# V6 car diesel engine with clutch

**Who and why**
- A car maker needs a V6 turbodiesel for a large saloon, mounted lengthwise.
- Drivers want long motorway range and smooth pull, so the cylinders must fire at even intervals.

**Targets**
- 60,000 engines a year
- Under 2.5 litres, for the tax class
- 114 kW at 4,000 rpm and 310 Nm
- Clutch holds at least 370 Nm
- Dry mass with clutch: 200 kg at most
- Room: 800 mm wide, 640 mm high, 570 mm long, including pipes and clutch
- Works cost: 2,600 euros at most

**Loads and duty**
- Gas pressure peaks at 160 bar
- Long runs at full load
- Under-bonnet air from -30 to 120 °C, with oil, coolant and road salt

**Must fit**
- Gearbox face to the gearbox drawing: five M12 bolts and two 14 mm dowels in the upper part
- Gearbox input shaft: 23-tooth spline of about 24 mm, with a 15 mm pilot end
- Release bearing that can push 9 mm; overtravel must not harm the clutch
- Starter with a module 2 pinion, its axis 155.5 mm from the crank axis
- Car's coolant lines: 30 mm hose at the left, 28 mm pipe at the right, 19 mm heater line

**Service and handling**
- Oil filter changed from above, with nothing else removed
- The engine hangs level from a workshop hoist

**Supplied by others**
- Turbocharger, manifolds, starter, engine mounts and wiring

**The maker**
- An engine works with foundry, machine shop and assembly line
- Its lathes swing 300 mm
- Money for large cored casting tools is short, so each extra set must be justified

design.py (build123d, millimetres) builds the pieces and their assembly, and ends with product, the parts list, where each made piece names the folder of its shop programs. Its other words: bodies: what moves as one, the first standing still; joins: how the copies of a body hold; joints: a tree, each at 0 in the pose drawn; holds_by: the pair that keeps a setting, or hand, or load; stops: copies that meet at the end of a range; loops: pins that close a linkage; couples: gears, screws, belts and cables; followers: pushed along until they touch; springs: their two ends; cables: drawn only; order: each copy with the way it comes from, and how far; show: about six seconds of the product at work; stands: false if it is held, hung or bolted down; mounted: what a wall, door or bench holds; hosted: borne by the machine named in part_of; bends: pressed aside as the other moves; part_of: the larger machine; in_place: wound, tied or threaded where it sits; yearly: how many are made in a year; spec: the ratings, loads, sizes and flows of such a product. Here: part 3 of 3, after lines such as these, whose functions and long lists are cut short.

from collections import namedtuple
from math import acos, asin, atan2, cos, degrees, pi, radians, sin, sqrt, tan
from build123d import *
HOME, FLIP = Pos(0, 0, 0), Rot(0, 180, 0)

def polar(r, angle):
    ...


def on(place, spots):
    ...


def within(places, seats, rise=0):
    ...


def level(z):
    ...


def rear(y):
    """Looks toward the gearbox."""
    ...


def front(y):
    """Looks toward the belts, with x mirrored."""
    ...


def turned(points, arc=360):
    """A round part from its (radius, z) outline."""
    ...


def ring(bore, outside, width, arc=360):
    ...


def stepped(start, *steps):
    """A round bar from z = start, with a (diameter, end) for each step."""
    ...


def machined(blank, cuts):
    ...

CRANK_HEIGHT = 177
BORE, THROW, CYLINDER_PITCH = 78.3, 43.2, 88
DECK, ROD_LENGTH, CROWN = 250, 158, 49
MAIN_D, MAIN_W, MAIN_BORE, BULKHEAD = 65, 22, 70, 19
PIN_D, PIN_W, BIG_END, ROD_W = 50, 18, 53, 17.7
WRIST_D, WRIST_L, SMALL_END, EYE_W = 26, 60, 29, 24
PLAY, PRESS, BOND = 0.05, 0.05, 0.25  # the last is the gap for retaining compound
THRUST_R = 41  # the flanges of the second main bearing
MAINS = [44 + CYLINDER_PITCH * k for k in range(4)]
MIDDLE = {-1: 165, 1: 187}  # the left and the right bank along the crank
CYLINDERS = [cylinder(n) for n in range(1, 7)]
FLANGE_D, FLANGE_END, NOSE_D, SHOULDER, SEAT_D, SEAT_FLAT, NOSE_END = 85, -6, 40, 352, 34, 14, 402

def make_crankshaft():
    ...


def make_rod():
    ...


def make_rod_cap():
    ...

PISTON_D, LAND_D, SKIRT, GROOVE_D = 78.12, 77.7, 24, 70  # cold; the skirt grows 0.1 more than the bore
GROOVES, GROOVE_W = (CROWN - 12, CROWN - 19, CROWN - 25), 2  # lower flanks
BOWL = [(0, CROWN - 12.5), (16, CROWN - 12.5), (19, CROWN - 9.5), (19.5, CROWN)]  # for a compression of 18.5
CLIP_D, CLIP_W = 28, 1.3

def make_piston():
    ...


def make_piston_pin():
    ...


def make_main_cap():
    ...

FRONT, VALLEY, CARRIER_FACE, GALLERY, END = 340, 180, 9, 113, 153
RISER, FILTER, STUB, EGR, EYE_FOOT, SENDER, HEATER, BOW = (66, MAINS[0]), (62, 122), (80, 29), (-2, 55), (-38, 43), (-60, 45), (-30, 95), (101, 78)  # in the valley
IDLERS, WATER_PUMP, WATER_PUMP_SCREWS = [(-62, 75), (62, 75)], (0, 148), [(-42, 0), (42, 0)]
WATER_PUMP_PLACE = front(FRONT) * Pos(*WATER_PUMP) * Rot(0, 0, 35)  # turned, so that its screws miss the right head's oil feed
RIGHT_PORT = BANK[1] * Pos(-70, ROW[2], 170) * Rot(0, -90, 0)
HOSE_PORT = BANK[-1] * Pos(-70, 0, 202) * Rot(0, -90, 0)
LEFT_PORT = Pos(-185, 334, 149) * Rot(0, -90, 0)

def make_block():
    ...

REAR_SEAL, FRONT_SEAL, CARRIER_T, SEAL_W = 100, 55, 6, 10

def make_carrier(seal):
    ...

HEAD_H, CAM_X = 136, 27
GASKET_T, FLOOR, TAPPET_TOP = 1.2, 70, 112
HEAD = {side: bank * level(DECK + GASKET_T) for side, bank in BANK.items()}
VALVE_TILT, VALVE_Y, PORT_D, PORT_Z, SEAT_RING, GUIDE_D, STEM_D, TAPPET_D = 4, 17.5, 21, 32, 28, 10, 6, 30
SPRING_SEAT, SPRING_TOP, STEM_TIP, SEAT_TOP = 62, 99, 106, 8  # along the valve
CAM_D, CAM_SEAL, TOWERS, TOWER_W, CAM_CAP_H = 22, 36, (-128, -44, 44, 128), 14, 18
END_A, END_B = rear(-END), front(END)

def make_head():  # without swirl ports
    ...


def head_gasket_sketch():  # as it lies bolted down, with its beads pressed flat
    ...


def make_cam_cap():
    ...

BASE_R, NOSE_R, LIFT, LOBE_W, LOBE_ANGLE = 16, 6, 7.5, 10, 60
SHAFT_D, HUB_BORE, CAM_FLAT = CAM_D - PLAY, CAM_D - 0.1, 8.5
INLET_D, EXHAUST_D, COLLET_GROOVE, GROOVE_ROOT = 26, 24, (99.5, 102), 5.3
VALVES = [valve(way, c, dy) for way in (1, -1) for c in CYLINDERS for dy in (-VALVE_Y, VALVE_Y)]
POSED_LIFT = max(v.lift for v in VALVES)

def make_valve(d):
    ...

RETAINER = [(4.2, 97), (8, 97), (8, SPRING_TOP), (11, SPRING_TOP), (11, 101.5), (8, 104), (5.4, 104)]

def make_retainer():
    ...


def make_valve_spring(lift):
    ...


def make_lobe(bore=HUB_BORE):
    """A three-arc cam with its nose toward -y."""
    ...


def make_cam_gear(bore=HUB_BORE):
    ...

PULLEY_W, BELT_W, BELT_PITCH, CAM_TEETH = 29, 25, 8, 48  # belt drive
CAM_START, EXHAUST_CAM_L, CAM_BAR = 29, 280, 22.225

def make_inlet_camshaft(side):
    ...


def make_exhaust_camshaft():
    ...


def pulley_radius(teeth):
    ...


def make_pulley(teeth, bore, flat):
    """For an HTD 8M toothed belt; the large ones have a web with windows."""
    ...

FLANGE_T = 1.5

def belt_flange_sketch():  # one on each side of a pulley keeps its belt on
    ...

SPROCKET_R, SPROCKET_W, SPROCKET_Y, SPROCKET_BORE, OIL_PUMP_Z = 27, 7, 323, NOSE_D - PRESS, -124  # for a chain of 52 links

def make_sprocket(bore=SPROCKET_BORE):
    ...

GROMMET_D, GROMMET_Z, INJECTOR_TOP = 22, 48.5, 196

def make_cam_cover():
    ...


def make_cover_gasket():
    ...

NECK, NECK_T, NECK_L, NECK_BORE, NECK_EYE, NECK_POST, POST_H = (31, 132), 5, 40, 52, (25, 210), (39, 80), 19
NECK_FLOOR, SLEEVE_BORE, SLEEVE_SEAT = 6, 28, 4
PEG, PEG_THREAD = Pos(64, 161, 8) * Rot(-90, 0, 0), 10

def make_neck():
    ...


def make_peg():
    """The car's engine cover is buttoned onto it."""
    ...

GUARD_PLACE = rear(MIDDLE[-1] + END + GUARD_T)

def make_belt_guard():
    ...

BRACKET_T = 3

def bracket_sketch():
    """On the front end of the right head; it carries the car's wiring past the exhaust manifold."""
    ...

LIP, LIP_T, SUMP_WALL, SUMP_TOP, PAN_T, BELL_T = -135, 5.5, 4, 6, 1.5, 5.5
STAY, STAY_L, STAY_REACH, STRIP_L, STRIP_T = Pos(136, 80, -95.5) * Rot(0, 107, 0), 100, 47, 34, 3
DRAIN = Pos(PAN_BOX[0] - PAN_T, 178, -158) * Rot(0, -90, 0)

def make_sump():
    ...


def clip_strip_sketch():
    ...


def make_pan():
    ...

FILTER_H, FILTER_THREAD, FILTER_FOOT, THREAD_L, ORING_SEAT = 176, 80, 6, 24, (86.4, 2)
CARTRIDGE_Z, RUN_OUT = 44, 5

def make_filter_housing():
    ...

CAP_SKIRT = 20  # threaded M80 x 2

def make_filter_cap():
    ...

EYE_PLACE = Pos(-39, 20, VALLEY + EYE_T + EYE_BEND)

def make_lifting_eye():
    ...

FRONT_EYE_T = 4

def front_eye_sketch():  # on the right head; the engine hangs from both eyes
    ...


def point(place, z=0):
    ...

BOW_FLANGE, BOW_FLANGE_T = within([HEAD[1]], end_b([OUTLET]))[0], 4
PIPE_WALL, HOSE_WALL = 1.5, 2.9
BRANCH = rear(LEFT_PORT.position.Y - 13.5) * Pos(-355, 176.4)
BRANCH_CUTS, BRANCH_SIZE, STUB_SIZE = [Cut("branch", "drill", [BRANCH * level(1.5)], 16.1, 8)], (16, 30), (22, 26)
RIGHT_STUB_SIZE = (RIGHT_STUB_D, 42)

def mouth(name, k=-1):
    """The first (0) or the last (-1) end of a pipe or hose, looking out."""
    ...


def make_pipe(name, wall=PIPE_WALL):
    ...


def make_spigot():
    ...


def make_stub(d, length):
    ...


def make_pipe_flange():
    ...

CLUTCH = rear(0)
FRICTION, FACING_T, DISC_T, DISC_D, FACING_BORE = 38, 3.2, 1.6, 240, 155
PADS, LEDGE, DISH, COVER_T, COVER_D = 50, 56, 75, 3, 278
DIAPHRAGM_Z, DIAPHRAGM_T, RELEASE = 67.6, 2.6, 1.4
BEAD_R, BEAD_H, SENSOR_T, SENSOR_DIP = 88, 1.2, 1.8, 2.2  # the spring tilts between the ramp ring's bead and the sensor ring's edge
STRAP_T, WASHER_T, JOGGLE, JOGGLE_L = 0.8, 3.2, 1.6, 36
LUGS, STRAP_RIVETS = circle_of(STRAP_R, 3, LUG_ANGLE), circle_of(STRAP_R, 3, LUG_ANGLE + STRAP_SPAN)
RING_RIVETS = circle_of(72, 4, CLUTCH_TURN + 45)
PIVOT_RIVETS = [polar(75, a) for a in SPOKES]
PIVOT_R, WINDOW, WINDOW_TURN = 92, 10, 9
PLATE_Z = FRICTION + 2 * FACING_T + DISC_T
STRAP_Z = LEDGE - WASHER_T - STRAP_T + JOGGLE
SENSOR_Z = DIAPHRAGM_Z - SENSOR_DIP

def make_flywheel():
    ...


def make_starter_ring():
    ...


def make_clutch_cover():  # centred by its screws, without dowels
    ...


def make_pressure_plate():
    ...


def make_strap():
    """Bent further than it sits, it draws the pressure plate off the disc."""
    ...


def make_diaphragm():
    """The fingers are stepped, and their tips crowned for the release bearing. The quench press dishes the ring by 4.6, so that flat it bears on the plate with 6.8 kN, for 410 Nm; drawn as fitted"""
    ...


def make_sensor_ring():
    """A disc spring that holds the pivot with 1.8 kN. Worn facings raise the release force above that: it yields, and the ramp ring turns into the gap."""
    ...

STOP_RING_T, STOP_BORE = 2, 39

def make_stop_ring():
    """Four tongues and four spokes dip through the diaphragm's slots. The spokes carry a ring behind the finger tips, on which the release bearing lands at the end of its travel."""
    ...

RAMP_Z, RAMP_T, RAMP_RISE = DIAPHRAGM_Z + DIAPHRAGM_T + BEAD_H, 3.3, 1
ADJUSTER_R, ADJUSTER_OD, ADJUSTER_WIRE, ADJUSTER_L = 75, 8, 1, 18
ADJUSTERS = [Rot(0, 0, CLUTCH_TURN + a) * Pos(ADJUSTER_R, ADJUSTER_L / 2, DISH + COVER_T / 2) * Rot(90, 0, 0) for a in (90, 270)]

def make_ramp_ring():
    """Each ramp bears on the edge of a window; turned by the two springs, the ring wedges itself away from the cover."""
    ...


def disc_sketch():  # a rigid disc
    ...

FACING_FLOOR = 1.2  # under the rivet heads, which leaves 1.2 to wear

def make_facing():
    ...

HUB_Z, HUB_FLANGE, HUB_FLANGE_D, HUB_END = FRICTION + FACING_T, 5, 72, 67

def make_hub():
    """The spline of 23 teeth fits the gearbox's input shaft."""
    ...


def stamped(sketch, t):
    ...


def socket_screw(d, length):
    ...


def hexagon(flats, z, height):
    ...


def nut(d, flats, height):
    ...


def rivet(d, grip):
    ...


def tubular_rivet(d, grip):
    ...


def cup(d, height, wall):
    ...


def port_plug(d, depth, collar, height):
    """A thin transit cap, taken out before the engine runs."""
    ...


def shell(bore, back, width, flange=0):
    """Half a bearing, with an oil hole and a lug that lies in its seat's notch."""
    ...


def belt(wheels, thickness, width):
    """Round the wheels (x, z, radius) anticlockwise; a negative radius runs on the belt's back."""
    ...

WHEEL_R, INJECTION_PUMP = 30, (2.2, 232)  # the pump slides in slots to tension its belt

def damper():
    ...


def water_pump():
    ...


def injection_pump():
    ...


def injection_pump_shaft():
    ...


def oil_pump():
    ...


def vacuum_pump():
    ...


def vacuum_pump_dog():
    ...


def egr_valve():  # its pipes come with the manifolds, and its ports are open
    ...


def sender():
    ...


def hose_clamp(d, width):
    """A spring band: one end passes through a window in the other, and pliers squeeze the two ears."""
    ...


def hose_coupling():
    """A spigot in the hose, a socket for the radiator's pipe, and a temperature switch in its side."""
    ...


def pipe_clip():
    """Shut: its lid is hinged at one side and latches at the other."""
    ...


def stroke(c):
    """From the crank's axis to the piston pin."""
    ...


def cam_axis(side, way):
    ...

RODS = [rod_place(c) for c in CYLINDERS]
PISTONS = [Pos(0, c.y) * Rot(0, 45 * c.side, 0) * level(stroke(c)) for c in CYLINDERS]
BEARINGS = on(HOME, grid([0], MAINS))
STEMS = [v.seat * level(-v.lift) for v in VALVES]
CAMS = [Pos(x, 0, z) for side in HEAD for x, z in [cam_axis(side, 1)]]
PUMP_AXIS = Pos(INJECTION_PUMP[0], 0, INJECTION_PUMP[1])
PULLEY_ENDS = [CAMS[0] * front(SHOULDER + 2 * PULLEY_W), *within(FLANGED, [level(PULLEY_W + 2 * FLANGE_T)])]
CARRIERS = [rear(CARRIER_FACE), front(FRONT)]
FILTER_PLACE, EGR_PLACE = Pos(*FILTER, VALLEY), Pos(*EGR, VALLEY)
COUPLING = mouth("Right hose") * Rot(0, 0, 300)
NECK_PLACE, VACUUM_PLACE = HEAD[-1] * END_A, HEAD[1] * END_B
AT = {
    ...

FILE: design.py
    "Lug rivet": on(CLUTCH * level(STRAP_Z + STRAP_T), LUGS), "Pivot rivet": on(CLUTCH * level(DISH + COVER_T), PIVOT_RIVETS),
    "Pivot sleeve": on(CLUTCH * level(SENSOR_Z), PIVOT_RIVETS), "Ring rivet": on(CLUTCH * level(DISH + COVER_T + STOP_RING_T), RING_RIVETS), "Adjuster spring": within([CLUTCH], ADJUSTERS)}
ENGINE = level(CRANK_HEIGHT)


def each(name, piece):
    return [place * piece for place in AT[name]]

if __name__ == "__main__":
    m6, m8, m10, big, small = socket_screw(6, 16), socket_screw(8, 20), socket_screw(10, 25), pulley_radius(CAM_TEETH), pulley_radius(CAM_TEETH // 2)
    timing_wheels = [(0, 0, small), (*IDLERS[1], -WHEEL_R), (*cam_axis(1, 1), big), (*WATER_PUMP, -WHEEL_R), (*cam_axis(-1, 1), big), (*IDLERS[0], -WHEEL_R)]
    stem, (low, high), piston_ring = STEM_D / 2 - PLAY / 2, COLLET_GROOVE, ring(GROOVE_D + 1.5, BORE, GROOVE_W - 0.06, 359)
    collet = turned([(stem, 97), RETAINER[0], RETAINER[-1], (stem, 104), (stem, high), (GROOVE_ROOT / 2, high), (GROOVE_ROOT / 2, low + 0.3), (stem, low + 0.3)], 170)
    tappet = turned([(0, STEM_TIP), (5, STEM_TIP), (5, 116), (13.5, 116), (13.5, 94), (14.98, 94), (14.98, HEAD_H - BASE_R - 0.02), (0, HEAD_H - BASE_R - 0.02)])
    assembly = Compound(children=[
        HOME * make_block(),  # Block-1
        HOME * make_crankshaft(),  # Crankshaft-1
        *each("Main cap", make_main_cap()),  # Main cap
        *each("Main shell", shell(MAIN_D, MAIN_BORE, 17)),  # Main shell
        *each("Thrust shell", shell(MAIN_D, MAIN_BORE, MAIN_W - 0.15, THRUST_R)),  # Thrust shell
        *each("Main bolt", socket_screw(12, 70)),  # Main bolt
        *each("Rod", make_rod()),  # Rod
        *each("Rod cap", make_rod_cap()),  # Rod cap
        *each("Rod shell", shell(PIN_D, BIG_END, 16)),  # Rod shell
        *each("Rod bolt", socket_screw(8, 35)),  # Rod bolt
        *each("Rod bush", ring(WRIST_D + 0.01, SMALL_END + 0.08, EYE_W)),  # Rod bush
        *each("Piston", make_piston()),  # Piston
        *each("Piston pin", make_piston_pin()),  # Piston pin
        *each("Pin clip", ring(CLIP_D - 4.4, CLIP_D, CLIP_W - 0.1, 300)),  # Pin clip
        *each("Top ring", piston_ring),  # Top ring
        *each("Second ring", piston_ring),  # Second ring
        *each("Oil ring", piston_ring),  # Oil ring
        *each("Gallery plug", cup(14.08, 6, 1)),  # Gallery plug
        *each("Dowel sleeve", ring(12, 14.04, 20)),  # Dowel sleeve
        CARRIERS[0] * make_carrier(REAR_SEAL),  # Rear carrier-1
        CARRIERS[1] * make_carrier(FRONT_SEAL),  # Front carrier-1
        CARRIERS[0] * ring(FLANGE_D, REAR_SEAL + 0.3, SEAL_W),  # Rear seal-1
        CARRIERS[1] * ring(NOSE_D, FRONT_SEAL + 0.3, SEAL_W),  # Front seal-1
        *each("Carrier screw", m6),  # Carrier screw
        front(SPROCKET_Y) * make_sprocket(),  # Sprocket-1
        rear(SPROCKET_Y + SPROCKET_W) * belt([(0, 0, SPROCKET_R), (0, OIL_PUMP_Z, SPROCKET_R)], 4, SPROCKET_W),  # Chain-1
        HOME * oil_pump(),  # Oil pump-1
        level(OIL_PUMP_Z) * front(SPROCKET_Y) * stepped(-8, (16, 0), (2 * SPROCKET_R, SPROCKET_W)),  # Oil pump wheel-1
        HOME * make_pipe("Oil pipe"),  # Oil pipe-1
        *each("Oil pump screw", m8),  # Oil pump screw
        HOME * make_sump(),  # Sump-1
        *each("Sump bolt", m8),  # Sump bolt
        HOME * make_pan(),  # Pan-1
        *each("Pan screw", socket_screw(6, 10)),  # Pan screw
        DRAIN * level(-PAN_T - 10.8) * nut(12, 18, 10.8),  # Drain nut-1
        DRAIN * (stepped(-13, (12, 0), (20, 2)) + hexagon(17, 2, 7)),  # Drain plug-1
        *each("Head dowel", ring(4.4, 6.04, 14, 345)),  # Head dowel
        *each("Head gasket", stamped(head_gasket_sketch(), GASKET_T)),  # Head gasket
        *each("Head", make_head()),  # Head
        *each("Head bolt", socket_screw(10, 100) + ring(10, 18, 2).moved(level(-2))),  # Head bolt
        *each("Core plug", cup(24.09, 7, 1)),  # Core plug
        *each("Seat ring", turned([(13.7, 1.8), (SEAT_RING / 2 + 0.045, 1.8), (SEAT_RING / 2 + 0.045, SEAT_TOP), (PORT_D / 2, SEAT_TOP), (PORT_D / 2, 5)])),  # Seat ring
        *each("Valve guide", turned([(STEM_D / 2, 34), (GUIDE_D / 2 + 0.03, 34), (GUIDE_D / 2 + 0.03, 66), (6.5, 66), (6.5, 74), (STEM_D / 2, 77)])),  # Valve guide
        *each("Inlet valve", make_valve(INLET_D)),  # Inlet valve
        *each("Exhaust valve", make_valve(EXHAUST_D)),  # Exhaust valve
        *each("Valve spring", make_valve_spring(0)),  # Valve spring
        *each("Open valve spring", make_valve_spring(POSED_LIFT)),  # Open valve spring
        *each("Retainer", make_retainer()),  # Retainer
        *each("Collet", collet),  # Collet
        *each("Tappet", tappet),  # Tappet
        CAMS[0] * front(CAM_START) * make_inlet_camshaft(-1),  # Left inlet camshaft-1

        CAMS[1] * front(CAM_START) * make_inlet_camshaft(1),  # Right inlet camshaft-1
        *each("Exhaust camshaft", make_exhaust_camshaft()),  # Exhaust camshaft
        *each("Cam lobe", make_lobe()),  # Cam lobe
        *each("Cam gear", make_cam_gear()),  # Cam gear
        *each("Cam cap", make_cam_cap()),  # Cam cap
        *each("Cam cap screw", socket_screw(6, 30)),  # Cam cap screw
        *each("Cam seal", ring(SHAFT_D, CAM_SEAL + 0.3, 7)),  # Cam seal
        *each("Cam plug", cup(CAM_SEAL + 0.3, 7, 3)),  # Cam plug
        *each("Injector", stepped(-1.5, (7, 20), (11.5, TAPPET_TOP - 20), (14, TAPPET_TOP + 1), (17, INJECTOR_TOP - 9)) + hexagon(14, INJECTOR_TOP - 9, 9)),  # Injector
        *each("Glow plug", stepped(-115, (4, -94), (6.3, -20), (8, 0), (4, 14)) + hexagon(10, 0, 8)),  # Glow plug
        *each("Exhaust stud", stepped(-16, (8, 0), (9, 3), (8, 24))),  # Exhaust stud
        *each("Cover gasket", make_cover_gasket()),  # Cover gasket
        *each("Cam cover", make_cam_cover()),  # Cam cover
        *each("Injector grommet", turned([(8.2, -5), (GROMMET_D / 2 + 0.3, -5), (GROMMET_D / 2 + 0.3, 0), (13, 0), (13, 1.5), (8.2, 1.5)])),  # Injector grommet
        *each("Cover screw", m6),  # Cover screw
        front(SHOULDER) * make_pulley(CAM_TEETH // 2, SEAT_D, SEAT_FLAT),  # Crank pulley-1
        front(SHOULDER + PULLEY_W) * damper(),  # Damper-1
        front(NOSE_END + 1) * ring(17, 45, 6),  # Damper washer-1
        front(NOSE_END + 7) * (stepped(-45, (16, 0)) + hexagon(24, 0, 10)),  # Damper bolt-1
        *each("Cam pulley", make_pulley(CAM_TEETH, CAM_D, CAM_FLAT)),  # Cam pulley
        *each("Belt flange", stamped(belt_flange_sketch(), FLANGE_T)),  # Belt flange
        *each("Pulley washer", ring(10.5, 28, 4)),  # Pulley washer
        *each("Pulley bolt", m10),  # Pulley bolt
        *each("Idler hub", turned([(5.25, 0), (15, 0), (15, 12.9), (10, 12.9), (10, 40.1), (15, 40.1), (15, 43), (5.25, 43)])),  # Idler hub
        *each("Idler wheel", ring(20.05, 2 * WHEEL_R, PULLEY_W - 2)),  # Idler wheel
        *each("Idler bolt", socket_screw(10, 60)),  # Idler bolt
        WATER_PUMP_PLACE * water_pump(),  # Water pump-1
        WATER_PUMP_PLACE * stepped(-26, (36, -10.1), (12, 12.1), (2 * WHEEL_R, 11 + PULLEY_W)),  # Water pump rotor-1
        rear(SHOULDER + BELT_W + 2) * belt(timing_wheels, 4, BELT_W),  # Timing belt-1
        HOME * injection_pump(),  # Injection pump-1
        PUMP_AXIS * front(SHOULDER + PULLEY_W) * injection_pump_shaft(),  # Injection pump shaft-1
        rear(SHOULDER + PULLEY_W + BELT_W + 2) * belt([(*INJECTION_PUMP, big), (*cam_axis(-1, 1), big)], 4, BELT_W),  # Pump belt-1
        GUARD_PLACE * make_belt_guard(),  # Belt guard-1
        NECK_PLACE * make_neck(),  # Breather neck-1
        NECK_PLACE * PEG * make_peg(),  # Cover peg-1
        *each("Sealing sleeve", ring(SLEEVE_BORE, CAM_SEAL + 0.3, 12)),  # Sealing sleeve
        NECK_PLACE * Pos(*NECK, NECK_L) * port_plug(NECK_BORE, 28, 57, 12),  # Neck plug-1
        VACUUM_PLACE * vacuum_pump(),  # Vacuum pump-1
        VACUUM_PLACE * Pos(-CAM_X, HEAD_H, 50) * turned([(0, 0), (26.5, 0), (26, 6), (24, 7), (22, 6), (13, 6), (12, 7), (11, 6), (3, 6), (2, 8), (0, 8)]),  # Vacuum pump lid-1
        CAMS[1] * front(CAM_START) * vacuum_pump_dog(),  # Vacuum pump dog-1
        *each("Flange screw", m6),  # Flange screw
        HEAD[1] * END_A * stamped(front_eye_sketch(), FRONT_EYE_T),  # Front eye-1
        HEAD[1] * END_A * stamped(bracket_sketch(), BRACKET_T),  # Wiring bracket-1
        *each("Bracket screw", socket_screw(10, 12)),  # Bracket screw
        *each("End plug", stepped(-8, (10, 0)) - hexagon(5, -4, 4)),  # End plug
        FILTER_PLACE * make_filter_housing(),  # Filter housing-1
        FILTER_PLACE * level(CARTRIDGE_Z) * ring(20.6, 66, FILTER_H + 22 - CARTRIDGE_Z),  # Filter cartridge-1
        FILTER_PLACE * level(FILTER_H - 1) * Torus(FILTER_THREAD / 2 + 1.25, 1.25),  # Filter seal-1
        FILTER_PLACE * level(FILTER_H) * make_filter_cap(),  # Filter cap-1
        EGR_PLACE * egr_valve(),  # Exhaust return valve-1
        EYE_PLACE * make_lifting_eye(),  # Lifting eye-1
        *each("Valley screw", m8),  # Valley screw
        *each("Valve screw", socket_screw(8, 35)),  # Valve screw
        Pos(*SENDER, VALLEY) * sender(),  # Temperature sender-1
        Pos(*STUB, VALLEY - 10) * make_stub(*STUB_SIZE),  # Oil return stub-1
        Pos(*STUB, VALLEY - 10 + STUB_SIZE[1]) * port_plug(19, 8, 27, 10),  # Stub plug-1
        HOME * make_pipe("Heater pipe"),  # Heater pipe-1
        HOME * make_pipe("Heater hose", HOSE_WALL),  # Heater hose-1
        *each("Heater clamp", hose_clamp(24.4, 12)),  # Heater clamp
        mouth("Heater hose") * port_plug(18.6, 8, 24, 2),  # Heater plug-1
        HOME * make_pipe("Bow pipe"),  # Bow pipe-1
        BOW_FLANGE * make_pipe_flange(),  # Pipe flange-1
        RIGHT_PORT * level(-14) * make_stub(*RIGHT_STUB_SIZE),  # Right stub-1
        HOME * make_pipe("Right hose", HOSE_WALL),  # Right hose-1
        *each("Right clamp", hose_clamp(33.4, 11)),  # Right clamp
        COUPLING * hose_coupling(),  # Hose coupling-1
        STAY * level(STAY_L - 34) * stepped(-STAY_L, (8, 0)),  # Stay-1
        *each("Stay nut", nut(8, 13, 6.8)),  # Stay nut
        STAY * level(STAY_REACH) * stamped(clip_strip_sketch(), STRIP_T),  # Clip strip-1
        STAY * Pos(STRIP_L, 0, STAY_REACH + STRIP_T) * pipe_clip(),  # Pipe clip-1
        HOME * machined(make_pipe("Left pipe"), BRANCH_CUTS),  # Left pipe-1
        mouth("Left pipe") * make_spigot(),  # Hose spigot-1
        BRANCH * level(-3) * make_stub(*BRANCH_SIZE),  # Pipe branch-1
        HOSE_PORT * level(-14) * turned([(6, 0), (8.04, 0), (8.04, 40), (8.7, 41), (7.5, 45), (6, 45)]),  # Hose nipple-1
        HOSE_PORT * level(5) * ring(15.6, 22, 68),  # Hose-1
        HOSE_PORT * level(14) * hose_clamp(22, 10),  # Hose clamp-1
        CLUTCH * make_flywheel(),  # Flywheel-1
        CLUTCH * level(-FLANGE_END) * make_starter_ring(),  # Starter ring-1
        CLUTCH * level(1 - FLANGE_END) * ring(15, 32, 9),  # Pilot bearing-1
        *each("Flywheel bolt", m10),  # Flywheel bolt
        CLUTCH * make_hub(),  # Clutch hub-1
        CLUTCH * level(HUB_Z) * stamped(disc_sketch(), DISC_T),  # Clutch disc-1
        *each("Facing", make_facing()),  # Facing
        *each("Facing rivet", tubular_rivet(4, DISC_T + 2 * FACING_FLOOR)),  # Facing rivet
        *each("Hub rivet", rivet(6, DISC_T + HUB_FLANGE)),  # Hub rivet
        CLUTCH * make_pressure_plate(),  # Pressure plate-1
        *each("Strap", make_strap()),  # Strap
        *each("Strap washer", ring(5.2, 12, WASHER_T)),  # Strap washer
        *each("Strap rivet", rivet(5, COVER_T + WASHER_T + STRAP_T)),  # Strap rivet
        *each("Lug rivet", rivet(5, STRAP_Z + STRAP_T - PLATE_Z)),  # Lug rivet
        CLUTCH * make_sensor_ring(),  # Sensor ring-1
        CLUTCH * make_diaphragm(),  # Diaphragm spring-1
        CLUTCH * make_ramp_ring(),  # Ramp ring-1
        *each("Adjuster spring", ring(ADJUSTER_OD - 2 * ADJUSTER_WIRE, ADJUSTER_OD, ADJUSTER_L)),  # Adjuster spring
        CLUTCH * make_clutch_cover(),  # Clutch cover-1
        CLUTCH * make_stop_ring(),  # Stop ring-1
        *each("Pivot sleeve", ring(5.2, 8.5, DISH - SENSOR_Z)),  # Pivot sleeve
        *each("Pivot rivet", rivet(5, DISH + COVER_T - SENSOR_Z + SENSOR_T)),  # Pivot rivet
        *each("Ring rivet", rivet(5, COVER_T + STOP_RING_T)),  # Ring rivet
        *each("Clutch screw", m8),  # Clutch screw
    ])
    assembly.location = ENGINE


# ---------------------------------------------------------------- the product
def made(material, finish, *names, **more):
    return {name: {"folder": name.lower().replace(" ", "_"), "material": material, "finish": finish, **more} for name in names}


def bought(what, *names, finish="steel", **more):
    return {name: {"bought": what, "finish": finish, **more} for name in names}


def thread(d, pitch, start, end, male=True):
    return [{"male": male, "d": d, "pitch": pitch, "from": [0, 0, start], "to": [0, 0, end]}]


def named(name, *numbers):
    return [f"{name}-{n}" for n in numbers or range(1, len(AT.get(name, [0])) + 1)]


def all_of(*names):
    return [copy for name in names for copy in named(name)]


def spot(place, z=0):
    return point(ENGINE * place, z)


def heading(place, length=1):
    return list(place.z_axis.direction * length)


def put(name, *numbers, way=None, travel=450):
    """One step for each direction that the copies come from: their own axis, unless a way is given."""
    steps = {}
    for copy in named(name, *numbers):
        towards = way if isinstance(way, tuple) else heading(AT[name][int(copy.rpartition("-")[2]) - 1], way or 1)
        steps.setdefault(tuple(round(v, 6) + 0 for v in towards), []).append(copy)
    return [{"put": copies, "from": towards, "travel": travel} for towards, copies in steps.items()]


def unit(copies, way, travel=450):
    return [{"put": copies, "from": way, "travel": travel}]


def group(name, steps, way):
    return [{"group": name, "steps": steps}, *unit(["@" + name], way)]


def first(name, *numbers):
    return [{"put": named(name, *numbers)}]


ABOVE, BELOW, AHEAD, BEHIND = (0, 0, 1), (0, 0, -1), (0, 1, 0), (0, -1, 0)
SIDES = {-1: "left", 1: "right"}
VALVE_NAMES = all_of("Inlet valve", "Exhaust valve")
SPRING_NAMES = [f"{'Open valve' if v.lift else 'Valve'} spring-{sum(bool(u.lift) == bool(v.lift) for u in VALVES[:n])}" for n, v in enumerate(VALVES, 1)]
SHAFTS = {(-1, -1): "Exhaust camshaft-1", (-1, 1): "Left inlet camshaft-1", (1, -1): "Exhaust camshaft-2", (1, 1): "Right inlet camshaft-1"}
CAM_NAMES = {(side, way): f"{SIDES[side]} {'inlet' if way > 0 else 'exhaust'} cam" for side, way in SHAFTS}


def valves_of(side, ways=(1, -1)):
    return [n for n, v in enumerate(VALVES, 1) if v.side == side and v.way in ways]


def piston_steps(n):
    steps = [*first("Rod", n), *put("Rod bush", n), *put("Rod shell", n, way=-1), *put("Piston", n), *put("Piston pin", n), *put("Pin clip", 2 * n - 1, 2 * n),
             *put("Oil ring", n), *put("Second ring", n), *put("Top ring", n)]
    return [*group(f"piston {n}", steps, heading(PISTONS[n - 1])),
            {"group": f"rod cap {n}", "steps": first("Rod cap", n) + put("Rod shell", n + 6, way=-1)},
            {"put": [f"@rod cap {n}"], "path": [heading(RODS[n - 1], -30), (0, 0, -250)]},
            {"put": named("Rod bolt", 2 * n - 1, 2 * n), "path": [heading(RODS[n - 1], -39), (0, 0, -250)]}]


def collet_steps(n):
    place = STEMS[n - 1]
    return [{"put": named("Collet", 2 * n - k), "aside": {f"Retainer-{n}": heading(place, -8)},
             "path": [heading(place * Rot(0, 0, 180 * k - 5) * rear(0), 1.5), heading(place, 150)]} for k in (1, 0)]


def head_steps(k, side):
    numbers, up = valves_of(side), heading(HEAD[side])
    steps = [*first("Head", k), *put("Seat ring", *numbers, way=-1), *put("Valve guide", *numbers), *put("Core plug", *((1, 3) if k == 1 else (2,)))]
    for way in (1, -1):
        row = valves_of(side, [way])
        steps += unit([VALVE_NAMES[n - 1] for n in row], heading(STEMS[row[0] - 1], -1)) + unit([SPRING_NAMES[n - 1] for n in row], heading(STEMS[row[0] - 1]))
    steps += [*put("Retainer", *numbers), *(step for n in numbers for step in collet_steps(n)), *put("Tappet", *numbers)]
    return [*put("Head gasket", k), *group(f"{SIDES[side]} head", steps, up)]


def camshaft_steps(k, side, way):
    lobes = sorted(valves_of(side, [way]), key=lambda n: VALVES[n - 1].lobe.position.Y)
    steps = [{"put": [SHAFTS[side, way]]}, *put("Cam lobe", *lobes, way=AHEAD), *put("Cam gear", k, way=AHEAD if side < 0 else BEHIND)]
    if way > 0:
        steps += put("Cam seal", k // 2)
    return group(CAM_NAMES[side, way], steps, heading(HEAD[side] * Rot(0, 90 * way, 0)))


def camshaft_pair(k, side):
    """The gears are meshed on their marks, and both shafts are laid in together."""
    return group(f"{SIDES[side]} cams", camshaft_steps(2 * k - 1, side, -1) + camshaft_steps(2 * k, side, 1), heading(HEAD[side]))


def hinge(name, place, on_body="frame"):
    return {"name": name, "type": "hinge", "on": on_body, "moves": name, "at": spot(place), "axis": BEHIND}


def slide(name, place, low, high, on_body="frame"):
    return {"name": name, "type": "slide", "on": on_body, "moves": name, "at": spot(place), "axis": heading(place), "range": [low, high]}


def belted(follows, wheel, drive="crank", driver="Crank pulley-1", by="Timing belt-1", **more):
    return {"follows": follows, "drive": drive, "between": [wheel, driver], "belt": by, **more}


def fuel_line(n, c):
    """From an outlet of the pump, up the bank between two inlet ports, and over the cover to an injector."""
    k, y = (n - 1) % 3, -c.side * (c.y - MIDDLE[c.side])
    outlet, beside = PUMP_AXIS * rear(196) * Pos(*polar(19, 90 + c.side * (60 * k - 150))), -c.side * (51 - 7 * k)
    way = [HEAD[c.side] * Pos(x, along, z) * Rot(0, lean, 0) for x, along, z, lean in ((86, beside, -22, 0), (127, beside, 55, 0), (88, beside, 112, -10), (62, y, 188, -60), (0, y, INJECTOR_TOP, 180))]
    return {"d": 6, "finish": "steel", "through": [["frame", spot(place), heading(place)] for place in (outlet, *way)]}


def joined(how, *pairs):
    return [[copy, to, how] for copies, to in pairs for copy in copies]


product = {
    "name": "V6 diesel engine with clutch",
    "yearly": 60000,
    "part_of": "car",
    "stands": False,
    "mounted": ["Block-1"],  # by its gearbox flange; engine mounts, manifolds, belt covers, dipstick and wiring are left off
    "pieces": {
        **made("cast iron", "#3a3a3c paint", "Block"),
        **made("ductile iron", "cast iron", "Main cap"),
        **made("cast iron", "#35322f paint", "Flywheel"),
        **made("cast iron", "cast iron", "Pressure plate"),
        **made("alloy steel 42CrMo4", "steel", "Crankshaft", "Rod", "Rod cap"),
        **made("stainless steel 420", "steel", "Inlet valve", "Exhaust valve"),
        **made("aluminium A356", "aluminium", "Head", "Piston"),
        **made("aluminium A380", "aluminium", "Sump", "Rear carrier", "Front carrier", "Breather neck"),
        **made("aluminium A380", "aluminium", "Filter housing", threads=thread(FILTER_THREAD, 2, FILTER_H - RUN_OUT, FILTER_H - THREAD_L, False)),
        **made("PA6-GF30", "black plastic", "Filter cap", threads=thread(FILTER_THREAD, 2, -3, -CAP_SKIRT)),
        **made("PA6-GF30", "black plastic", "Cam cover", "Belt guard"),
        **made("rubber EPDM", "black rubber", "Heater hose", "Right hose"),
        **made("cold-heading steel C10C", "blackened steel", "Cover peg", threads=thread(8, 1.25, -1.25, -PEG_THREAD)),
        **made("rubber FKM", "black rubber", "Cover gasket"),
        **made("bakelite", "#4a4038 plastic", "Facing"),
        **made("case-hardening steel 16MnCr5", "steel", "Piston pin", "Retainer"),
        **made("steel C45", "steel", "Left inlet camshaft", "Right inlet camshaft", "Exhaust camshaft", "Starter ring"),
        **made("sintered steel", "steel", "Cam lobe", "Cam gear", "Cam cap", "Cam pulley", "Crank pulley", "Sprocket", "Ramp ring"),
        **made("sintered steel", "blackened steel", "Clutch hub"),
        **made("spring steel", "steel", "Valve spring", "Open valve spring"),
        **made("spring steel", "steel", "Adjuster spring", "Sensor ring", "Clutch disc", "Stop ring"),
        **made("spring steel", "blackened steel", "Diaphragm spring"),
        **made("spring steel", "steel", "Strap", flexible=True),
        **made("steel DC01", "steel", "Clutch cover"),
        **made("steel DC01", "dark grey paint", "Pan", "Wiring bracket"),
        **made("galvanised steel DX51D", "zinc steel", "Belt flange"),
        **made("structural steel S355", "dark grey paint", "Clip strip"),
        **made("structural steel S355", "zinc steel", "Lifting eye", "Front eye"),
        **made("mild steel S235", "steel", "Oil pipe"),
        **made("stainless steel 304", "black paint", "Bow pipe", "Pipe flange"),
        **made("mild steel S235", "black paint", "Right stub", "Left pipe", "Pipe branch", "Hose spigot", "Oil return stub"),
        **made("stainless steel 304", "stainless steel", "Heater pipe"),
        **bought("ISO4762 M12x70", "Main bolt"), **bought("head bolt M10 x 100, 12.9, with captive washer 18", "Head bolt", threads=thread(10, 1.5, -60, -100)), **bought("ISO4762 M10x60", "Idler bolt"),
        **bought("ISO4762 M10x25", "Pulley bolt", "Flywheel bolt"), **bought("ISO4762 M10x12", "Bracket screw"), **bought("ISO4762 M8x35", "Rod bolt", "Valve screw"), **bought("ISO4017 M16x45", "Damper bolt"),
        **bought("ISO4762 M8x20", "Oil pump screw", "Sump bolt", "Valley screw"), **bought("ISO4762 M8x20", "Clutch screw", finish="blackened steel"),
        **bought("ISO4762 M6x30", "Cam cap screw"), **bought("ISO4762 M6x16", "Carrier screw", "Cover screw", "Flange screw"), **bought("ISO4762 M6x10", "Pan screw"),
        **bought("ROD M8x100", "Stay", finish="blackened steel"), **bought("ISO4032 M8", "Stay nut", finish="blackened steel"),
        **bought("ISO4032 M12", "Drain nut"), **bought("drain plug M12 with sealing ring", "Drain plug", threads=thread(12, 1.75, 0, -13)),
        **bought("hinged pipe clip 8 with a push-in foot", "Pipe clip", finish="black plastic", material="PA6"),
        **bought("collar stud M8 x 40", "Exhaust stud", finish="blackened steel", threads=thread(8, 1.25, 0, -16)), **bought("split dowel sleeve 6 x 14", "Head dowel"), **bought("spacer 5.2 x 12 x 3.2", "Strap washer"),
        **bought("tubular rivet DIN 7338 4 x 7, as set", "Facing rivet", finish="brass", material="brass C260", set=True), **bought("RIVET 6x6.6", "Hub rivet"), **bought("RIVET 5x7", "Strap rivet"), **bought("RIVET 5x8.4", "Lug rivet"),
        **bought("RIVET 5x14.4", "Pivot rivet"), **bought("RIVET 5x5", "Ring rivet"), **bought("sealed ball bearing 6002-2RS, 15 x 32 x 9", "Pilot bearing"),
        **bought("taper plug DIN 906 M10", "End plug", threads=thread(10, 1.5, 0, -8)),
        **bought("steel-cored sealing sleeve 28 x 36 x 12", "Sealing sleeve", finish="black rubber", material="rubber FKM"),
        **bought("ORING 80x2.5", "Filter seal", finish="black rubber", material="rubber NBR"),
        **bought("thick washer DIN 6340, 10.5", "Pulley washer"), **bought("thick washer DIN 6340, 17", "Damper washer"),
        **bought("grooved bearing half shell 65 x 70 x 17", "Main shell"), **bought("grooved, flanged bearing half shell 65 x 70 x 22", "Thrust shell"),

        **bought("sputtered bearing half shell 50 x 53 x 16", "Rod shell"), **bought("bronze bush 26 x 29 x 24", "Rod bush", finish="bronze", material="phosphor bronze"),  # drawn at the bore it has once pressed in
        **bought("circlip for a 26 bore", "Pin clip", flexible=True),
        **bought("chromed piston ring 78.3 x 2", "Top ring"), **bought("taper-faced piston ring 78.3 x 2", "Second ring"), **bought("oil control ring 78.3 x 2", "Oil ring"),
        **bought("cup plug DIN 443, 14", "Gallery plug"), **bought("cup plug DIN 443, 24", "Core plug", finish="zinc steel"), **bought("spacer sleeve 5.2 x 8.5 x 9.6", "Pivot sleeve"),
        **bought("dowel sleeve 14 x 20", "Dowel sleeve"),
        **bought("shaft seal 85 x 100 x 10", "Rear seal", finish="black rubber", material="rubber FKM"),
        **bought("shaft seal 40 x 55 x 10", "Front seal", finish="black rubber", material="rubber FKM"),
        **bought("shaft seal 22 x 36 x 7", "Cam seal", finish="black rubber", material="rubber FKM"),
        **bought("grommet 17 x 22", "Injector grommet", finish="black rubber", material="rubber FKM"),
        **bought("three-layer beaded steel head gasket, 1.2 fitted", "Head gasket", finish="stainless steel", material="stainless steel 304"),
        **bought("steel-cored sealing cap 36 x 7", "Cam plug", finish="black rubber", material="rubber FKM"),
        **bought("valve seat ring 28 x 21", "Seat ring"), **bought("valve guide 6 x 10 x 36 with stem seal", "Valve guide", finish="brass"),
        **bought("valve collet half for a 6 stem", "Collet"), **bought("hydraulic bucket tappet 30 x 26", "Tappet"),
        **bought("diesel injector M14 with sealing washer", "Injector", threads=thread(14, 2, TAPPET_TOP, TAPPET_TOP - 20)),
        **bought("glow plug M8", "Glow plug", threads=thread(8, 1.25, 0, -20)),
        **bought("coolant temperature sender M12", "Temperature sender", finish="zinc steel", threads=thread(12, 1.75, 0, -12)),
        **bought("roller chain 8 mm", "Chain"), **bought("oil pump with strainer and balance shaft", "Oil pump", finish="aluminium", grams=2000),
        **bought("oil pump with strainer and balance shaft", "Oil pump wheel"),
        **bought("toothed belt 1904-8M-25", "Timing belt", finish="black rubber"), **bought("toothed belt 912-8M-25", "Pump belt", finish="black rubber"),
        **bought("belt idler 60 with eccentric hub", "Idler hub", "Idler wheel"),  # the eccentric, which tensions the belt, is drawn centred
        **bought("water pump", "Water pump", "Water pump rotor", finish="aluminium"),
        **bought("torsional damper 150", "Damper", finish="blackened steel"),
        **bought("distributor injection pump, six outlets", "Injection pump", finish="aluminium", grams=6000),
        **bought("distributor injection pump, six outlets", "Injection pump shaft", threads=thread(10, 1.5, PULLEY_W - 1, 3, False)),
        **bought("vane vacuum pump", "Vacuum pump", "Vacuum pump dog", finish="aluminium"), **bought("vane vacuum pump", "Vacuum pump lid", finish="blackened steel"),
        **bought("vacuum-operated exhaust return valve", "Exhaust return valve", finish="zinc steel", grams=600),
        **bought("oil filter cartridge 66 x 154", "Filter cartridge", finish="#d8b25a paint", grams=90),
        **bought("tapered plug 52", "Neck plug", finish="#d2301e plastic", material="LDPE", flexible=True), **bought("tapered plug 19", "Stub plug", finish="#d2301e plastic", material="LDPE", flexible=True),
        **bought("tapered plug 19, short", "Heater plug", finish="#d2301e plastic", material="LDPE", flexible=True),
        **bought("quick coupling for a 28 hose, with temperature switch", "Hose coupling", finish="black plastic"), **bought("press-in hose nipple 16", "Hose nipple"),
        **bought("coolant hose 16 x 22", "Hose", finish="black rubber", material="rubber EPDM"), **bought("spring band hose clip 22", "Hose clamp"),
        **bought("spring band hose clip 24", "Heater clamp", finish="zinc steel"), **bought("spring band hose clip 33", "Right clamp", finish="blackened steel")},
    "bodies": {
        "frame": ["Block-1"],
        "crank": all_of("Crankshaft", "Sprocket", "Crank pulley", "Damper", "Damper washer", "Damper bolt", "Flywheel", "Starter ring", "Pilot bearing", "Flywheel bolt", "Clutch cover", "Clutch screw",
                        "Strap", "Strap washer", "Strap rivet", "Sensor ring", "Diaphragm spring", "Ramp ring", "Adjuster spring", "Stop ring", "Pivot sleeve", "Pivot rivet", "Ring rivet"),
        "pressure plate": all_of("Pressure plate", "Lug rivet"),
        "disc": all_of("Clutch hub", "Clutch disc", "Facing", "Facing rivet", "Hub rivet"),
        **{f"rod {n}": [f"Rod-{n}", f"Rod cap-{n}", f"Rod bush-{n}", *named("Rod shell", n, n + 6), *named("Rod bolt", 2 * n - 1, 2 * n)] for n in range(1, 7)},
        **{f"piston {n}": [*(f"{name}-{n}" for name in ("Piston", "Piston pin", "Top ring", "Second ring", "Oil ring")), *named("Pin clip", 2 * n - 1, 2 * n)] for n in range(1, 7)},
        **{CAM_NAMES[cam]: [SHAFTS[cam], f"Cam gear-{k}", *named("Cam lobe", *valves_of(cam[0], cam[1:])), *more] for k, (cam, more) in enumerate(zip(SHAFTS, (
            [], ["Cam pulley-1", "Cam pulley-2", "Pulley washer-1", "Pulley bolt-1"], [], ["Cam pulley-3", "Belt flange-1", "Belt flange-2", "Pulley washer-2", "Pulley bolt-2", "Vacuum pump dog-1"])), 1)},
        **{f"valve {n}": [name, f"Retainer-{n}", *named("Collet", 2 * n - 1, 2 * n)] for n, name in enumerate(VALVE_NAMES, 1)},
        **{f"tappet {n}": [name] for n, name in enumerate(named("Tappet"), 1)},
        "injection pump": ["Injection pump shaft-1", "Cam pulley-4", "Belt flange-3", "Belt flange-4", "Pulley washer-3", "Pulley bolt-3"],
        "oil pump": ["Oil pump wheel-1"], "water pump": ["Water pump rotor-1"], "idler 1": ["Idler wheel-1"], "idler 2": ["Idler wheel-2"]},
    # Sump, pan, carriers, pumps, filter foot, neck and pipe flange are bedded in liquid sealant. The bolts of flywheel, damper and pulleys, the screws of clutch, sump and pan,
    # the stay, and screws that break into oil or water go in with thread locker. Neither is listed as a join
    "joins": [
        *joined("press", (all_of("Gallery plug", "Dowel sleeve", "Head dowel", "Hose nipple"), "Block-1"),
                (["Rear seal-1"], "Rear carrier-1"), (["Front seal-1"], "Front carrier-1"), (["Sprocket-1"], "Crankshaft-1"),
                (["Starter ring-1", "Pilot bearing-1"], "Flywheel-1"), (["Neck plug-1"], "Breather neck-1"), (["Stub plug-1"], "Oil return stub-1"),
                (["Heater pipe-1", "Heater plug-1"], "Heater hose-1"), (["Right stub-1", "Hose coupling-1"], "Right hose-1"), (["Hose-1"], "Hose nipple-1"),
                (["Sealing sleeve-1"], "Breather neck-1"), (["Sealing sleeve-2"], "Vacuum pump-1"),
                (named("Injector grommet", 1, 2, 3), "Cam cover-1"), (named("Injector grommet", 4, 5, 6), "Cam cover-2"), (named("Core plug", 1, 3), "Head-1"), (["Core plug-2"], "Head-2"), *(([f"Rod bush-{n}"], f"Rod-{n}") for n in range(1, 7)),
                *((named("Seat ring", *valves_of(side)) + named("Valve guide", *valves_of(side)), f"Head-{k}") for k, side in enumerate(SIDES, 1)),
                *(([f"Cam gear-{k}", *named("Cam lobe", *valves_of(cam[0], cam[1:]))], shaft) for k, (cam, shaft) in enumerate(SHAFTS.items(), 1))),
        *joined("snap", (["Pipe clip-1"], "Clip strip-1"), *(([f"Top ring-{n}", f"Second ring-{n}", f"Oil ring-{n}", *named("Pin clip", 2 * n - 1, 2 * n)], f"Piston-{n}") for n in range(1, 7))),
        *joined("clamp", (["Hose clamp-1"], "Hose-1"), (["Heater clamp-1"], "Heater hose-1"), (named("Right clamp"), "Right hose-1"), (named("Cam plug", 1, 2), "Head-1"), (named("Cam plug", 3, 4), "Head-2")),  # the plugs lie half in the head and half under the cover
        *joined("glue", (all_of("Oil return stub", "Heater pipe", "Bow pipe", "Right stub", "Left pipe", "Oil pipe"), "Block-1"),
                (["Oil pipe-1"], "Oil pump-1")),
        *joined("weld", (["Pipe flange-1"], "Bow pipe-1"), (["Pipe branch-1", "Hose spigot-1"], "Left pipe-1"), (["Drain nut-1"], "Pan-1"))],
    "joints": [
        hinge("crank", rear(MAINS[0])),
        {**slide("pressure plate", CLUTCH * level(PLATE_Z), 0, RELEASE, "crank"), "holds_by": "load"},
        {**hinge("disc", CLUTCH * level(HUB_END - 1), "crank"), "hosted": True, "holds_by": ["Facing-2", "Pressure plate-1"]},  # it also floats along the gearbox's spline
        *(hinge(f"rod {n}", place, "crank") for n, place in enumerate(RODS, 1)),
        *(slide(f"piston {n}", PISTONS[n - 1], ROD_LENGTH - THROW - stroke(c), ROD_LENGTH + THROW - stroke(c)) for n, c in enumerate(CYLINDERS, 1)),
        *(hinge(name, HEAD[side] * Pos(way * CAM_X, 0, HEAD_H)) for (side, way), name in CAM_NAMES.items()),
        *(slide(f"{name} {n}", v.seat * level(z), v.lift - LIFT, v.lift) for name, z in (("tappet", STEM_TIP), ("valve", SPRING_SEAT)) for n, v in enumerate(VALVES, 1)),
        hinge("injection pump", PULLEY_ENDS[2]), hinge("oil pump", level(OIL_PUMP_Z) * front(SPROCKET_Y)), hinge("water pump", WATER_PUMP_PLACE),
        *(hinge(f"idler {n}", place) for n, place in enumerate(AT["Idler wheel"], 1))],
    "stops": [{"joint": "pressure plate", "at": 0, "between": ["Pressure plate-1", "Facing-2"]}],
    "loops": [{"between": [f"rod {n}", f"piston {n}"], "at": spot(place), "axis": BEHIND} for n, place in enumerate(PISTONS, 1)],
    "couples": [
        belted("left inlet cam", "Cam pulley-1"), belted("right inlet cam", "Cam pulley-3"), belted("water pump", "Water pump rotor-1", crossed=True),
        belted("idler 1", "Idler wheel-1", crossed=True), belted("idler 2", "Idler wheel-2", crossed=True),
        belted("injection pump", "Cam pulley-4", "left inlet cam", "Cam pulley-2", "Pump belt-1"), belted("oil pump", "Oil pump wheel-1", "crank", "Sprocket-1", "Chain-1"),
        *({"follows": CAM_NAMES[side, -1], "drive": CAM_NAMES[side, 1], "ratio": -1, "between": named("Cam gear", 2 * k - 1, 2 * k)} for k, side in enumerate(SIDES, 1))],
    "followers": [*({"joint": f"tappet {n}", "between": [f"Tappet-{n}", f"Cam lobe-{n}"], "toward": 1} for n in range(1, len(VALVES) + 1)),
                  *({"joint": f"valve {n}", "between": [name, f"Tappet-{n}"], "toward": 1} for n, name in enumerate(VALVE_NAMES, 1))],
    "bends": [[f"Strap-{n}", other] for n in (1, 2, 3) for other in ("Pressure plate-1", f"Lug rivet-{n}")],
    "springs": [
        *({"copy": SPRING_NAMES[n], "from": ["frame", spot(v.seat, SPRING_SEAT)], "to": [f"valve {n + 1}", spot(STEMS[n], SPRING_TOP)]} for n, v in enumerate(VALVES)),
        {"copy": "Diaphragm spring-1", "from": ["crank", spot(CLUTCH * Pos(*polar(BEAD_R, WINDOW_TURN), RAMP_Z - BEAD_H))], "to": ["pressure plate", spot(CLUTCH * Pos(*polar(103, WINDOW_TURN), DIAPHRAGM_Z))]}],
    "cables": [fuel_line(n, c) for n, c in enumerate(CYLINDERS, 1)],
    "spec": {"size": [726, 510, 577], "grams": 177500,
             "work": [{"drive": "crank", "by": "fluid", "out": "piston 1", "travel": 2 * THROW}],  # the gas drives the pistons, and these the crank
             "flows": [{"of": "water", "bar": 1.5, "in": spot(mouth("Heater pipe"), -15), "out": spot(mouth("Right hose"), -5), "bore": 8},
                       {"of": "oil", "bar": 5, "in": spot(Pos(*RISER, -20)), "out": spot(BEARINGS[2], MAIN_BORE / 2 + 3), "bore": 5}],
             "loads": [{"joint": "disc", "newton_metres": 310}, {"joint": "left exhaust cam", "newton_metres": 25},
                       {"on": "Piston-1", "newtons": 77000, "way": heading(PISTONS[0], -1), "at": spot(PISTONS[0], BOWL[0][1])}]},
    "order": [
        *first("Block"), *put("Gallery plug"), *put("Dowel sleeve"), *put("Head dowel"), *put("Main shell", 1, 3, 5, way=BELOW), *put("Thrust shell", 1, way=BELOW),
        *group("crankshaft", first("Crankshaft") + put("Sprocket", way=AHEAD), BELOW), *put("Main shell", 2, 4, 6, way=BELOW), *put("Thrust shell", 2, way=BELOW),
        *put("Main cap", way=BELOW), *put("Main bolt"), *(step for n in range(1, 7) for step in piston_steps(n)),
        *group("oil pump", [{"put": all_of("Oil pump", "Oil pump wheel")}, *put("Oil pipe", way=BEHIND)], BELOW), *put("Oil pump screw"), {"put": ["Chain-1"], "in_place": "threaded"},
        *group("rear carrier", first("Rear carrier") + put("Rear seal", way=BEHIND), BEHIND), *group("front carrier", first("Front carrier") + put("Front seal", way=AHEAD), AHEAD),
        *put("Carrier screw"), *put("Sump", way=BELOW), *put("Sump bolt"), *group("pan", first("Pan") + unit(["Drain nut-1"], heading(DRAIN, -1), 30), BELOW), *unit(["Drain plug-1"], heading(DRAIN)), *put("Pan screw"),
        *(step for k, side in enumerate(SIDES, 1) for step in head_steps(k, side)), *put("Head bolt"),
        *(step for k, side in enumerate(SIDES, 1) for step in camshaft_pair(k, side)), *put("Cam cap"), *put("Cam cap screw"), *put("Cam plug"),
        *put("Injector"), *put("Glow plug"), *put("Exhaust stud"), *put("Cover gasket"), *put("Cam cover"), *put("Cover screw"), *put("Injector grommet"),
        *put("Oil return stub", way=ABOVE), *put("Stub plug", way=ABOVE),
        *group("bow pipe", first("Bow pipe") + put("Pipe flange", way=AHEAD), ABOVE), *put("End plug"), *put("Wiring bracket", way=AHEAD), *put("Bracket screw"),
        *group("neck", [*first("Breather neck"), *put("Sealing sleeve", 1, way=AHEAD), *unit(["Cover peg-1"], heading(NECK_PLACE * PEG))], BEHIND), *put("Neck plug", way=BEHIND),
        *group("vacuum pump", [{"put": all_of("Vacuum pump", "Vacuum pump lid", "Vacuum pump dog")}, *put("Sealing sleeve", 2, way=AHEAD)], BEHIND), *put("Belt guard", way=AHEAD), *unit(all_of("Water pump", "Water pump rotor"), AHEAD), *put("Front eye", way=AHEAD), *put("Flange screw"),
        *put("Temperature sender", way=ABOVE), *put("Filter housing", way=ABOVE), *({"put": named(name), "path": [(0, 0, 25), (0, -200, 0)]} for name in ("Exhaust return valve", "Lifting eye")),
        *unit(all_of("Injection pump", "Injection pump shaft"), ABOVE), *put("Valley screw"), *put("Valve screw"),
        *put("Filter cartridge", way=ABOVE), *group("filter cap", first("Filter cap") + put("Filter seal", way=BELOW), ABOVE),
        *group("heater pipe", [*first("Heater hose"), *put("Heater clamp"), *unit(["Heater pipe-1"], heading(mouth("Heater hose", 0))), *unit(["Heater plug-1"], heading(mouth("Heater hose")))], ABOVE),
        *unit(["Right stub-1"], heading(RIGHT_PORT)), *group("right hose", [*first("Right hose"), *put("Right clamp"), *unit(["Hose coupling-1"], heading(mouth("Right hose")))], heading(RIGHT_PORT)),
        *group("left pipe", first("Left pipe") + put("Pipe branch", way=BEHIND) + unit(["Hose spigot-1"], heading(mouth("Left pipe"))), heading(LEFT_PORT)),
        *(step for name in ("Hose nipple", "Hose", "Hose clamp") for step in unit(named(name), heading(HOSE_PORT))),
        *unit(["Stay-1"], heading(STAY)), *put("Stay nut", 1, travel=26), *unit(["Clip strip-1"], heading(STAY), 22), *put("Stay nut", 2, travel=20), *unit(["Pipe clip-1"], heading(STAY)),
        *put("Crank pulley", way=AHEAD), *put("Belt flange", 1, 3), *put("Cam pulley", 1, 3, 4), *put("Cam pulley", 2),
        *unit(["Idler hub-1", "Idler wheel-1"], AHEAD), *unit(["Idler hub-2", "Idler wheel-2"], AHEAD), *put("Idler bolt"), *put("Timing belt", way=AHEAD), *put("Pump belt", way=AHEAD),
        *put("Belt flange", 2, 4), *put("Pulley washer"), *put("Pulley bolt"), *put("Damper", way=AHEAD), *put("Damper washer", way=AHEAD), *put("Damper bolt", way=AHEAD),
        *group("flywheel", first("Flywheel") + put("Starter ring", way=AHEAD) + put("Pilot bearing", way=BEHIND), BEHIND), *put("Flywheel bolt"),
        *group("disc", [*first("Clutch disc"), *put("Clutch hub", way=BEHIND), *put("Hub rivet"), *put("Facing"), *put("Facing rivet")], BEHIND),
        *group("clutch cover", [
            *first("Clutch cover"), *put("Stop ring", way=BEHIND), *put("Ring rivet"),
            *({"put": [f"Adjuster spring-{n}"], "path": [heading(place, 7.5), (0, 60, 0)]} for n, place in enumerate(AT["Adjuster spring"], 1)),
            *put("Ramp ring", way=AHEAD), *put("Diaphragm spring", way=AHEAD), *put("Pivot sleeve", way=AHEAD), *put("Sensor ring", way=AHEAD), *put("Pivot rivet"),
            *put("Strap washer", way=AHEAD), *put("Strap", way=AHEAD), *put("Strap rivet"), *put("Pressure plate", way=AHEAD), *put("Lug rivet")], BEHIND),
        *put("Clutch screw")],
    "show": [{"move": {"crank": 720}, "seconds": 5, "steady": True}, {"move": {"pressure plate": RELEASE}, "seconds": 0.5}, {"move": {"pressure plate": 0}, "seconds": 0.5}]}
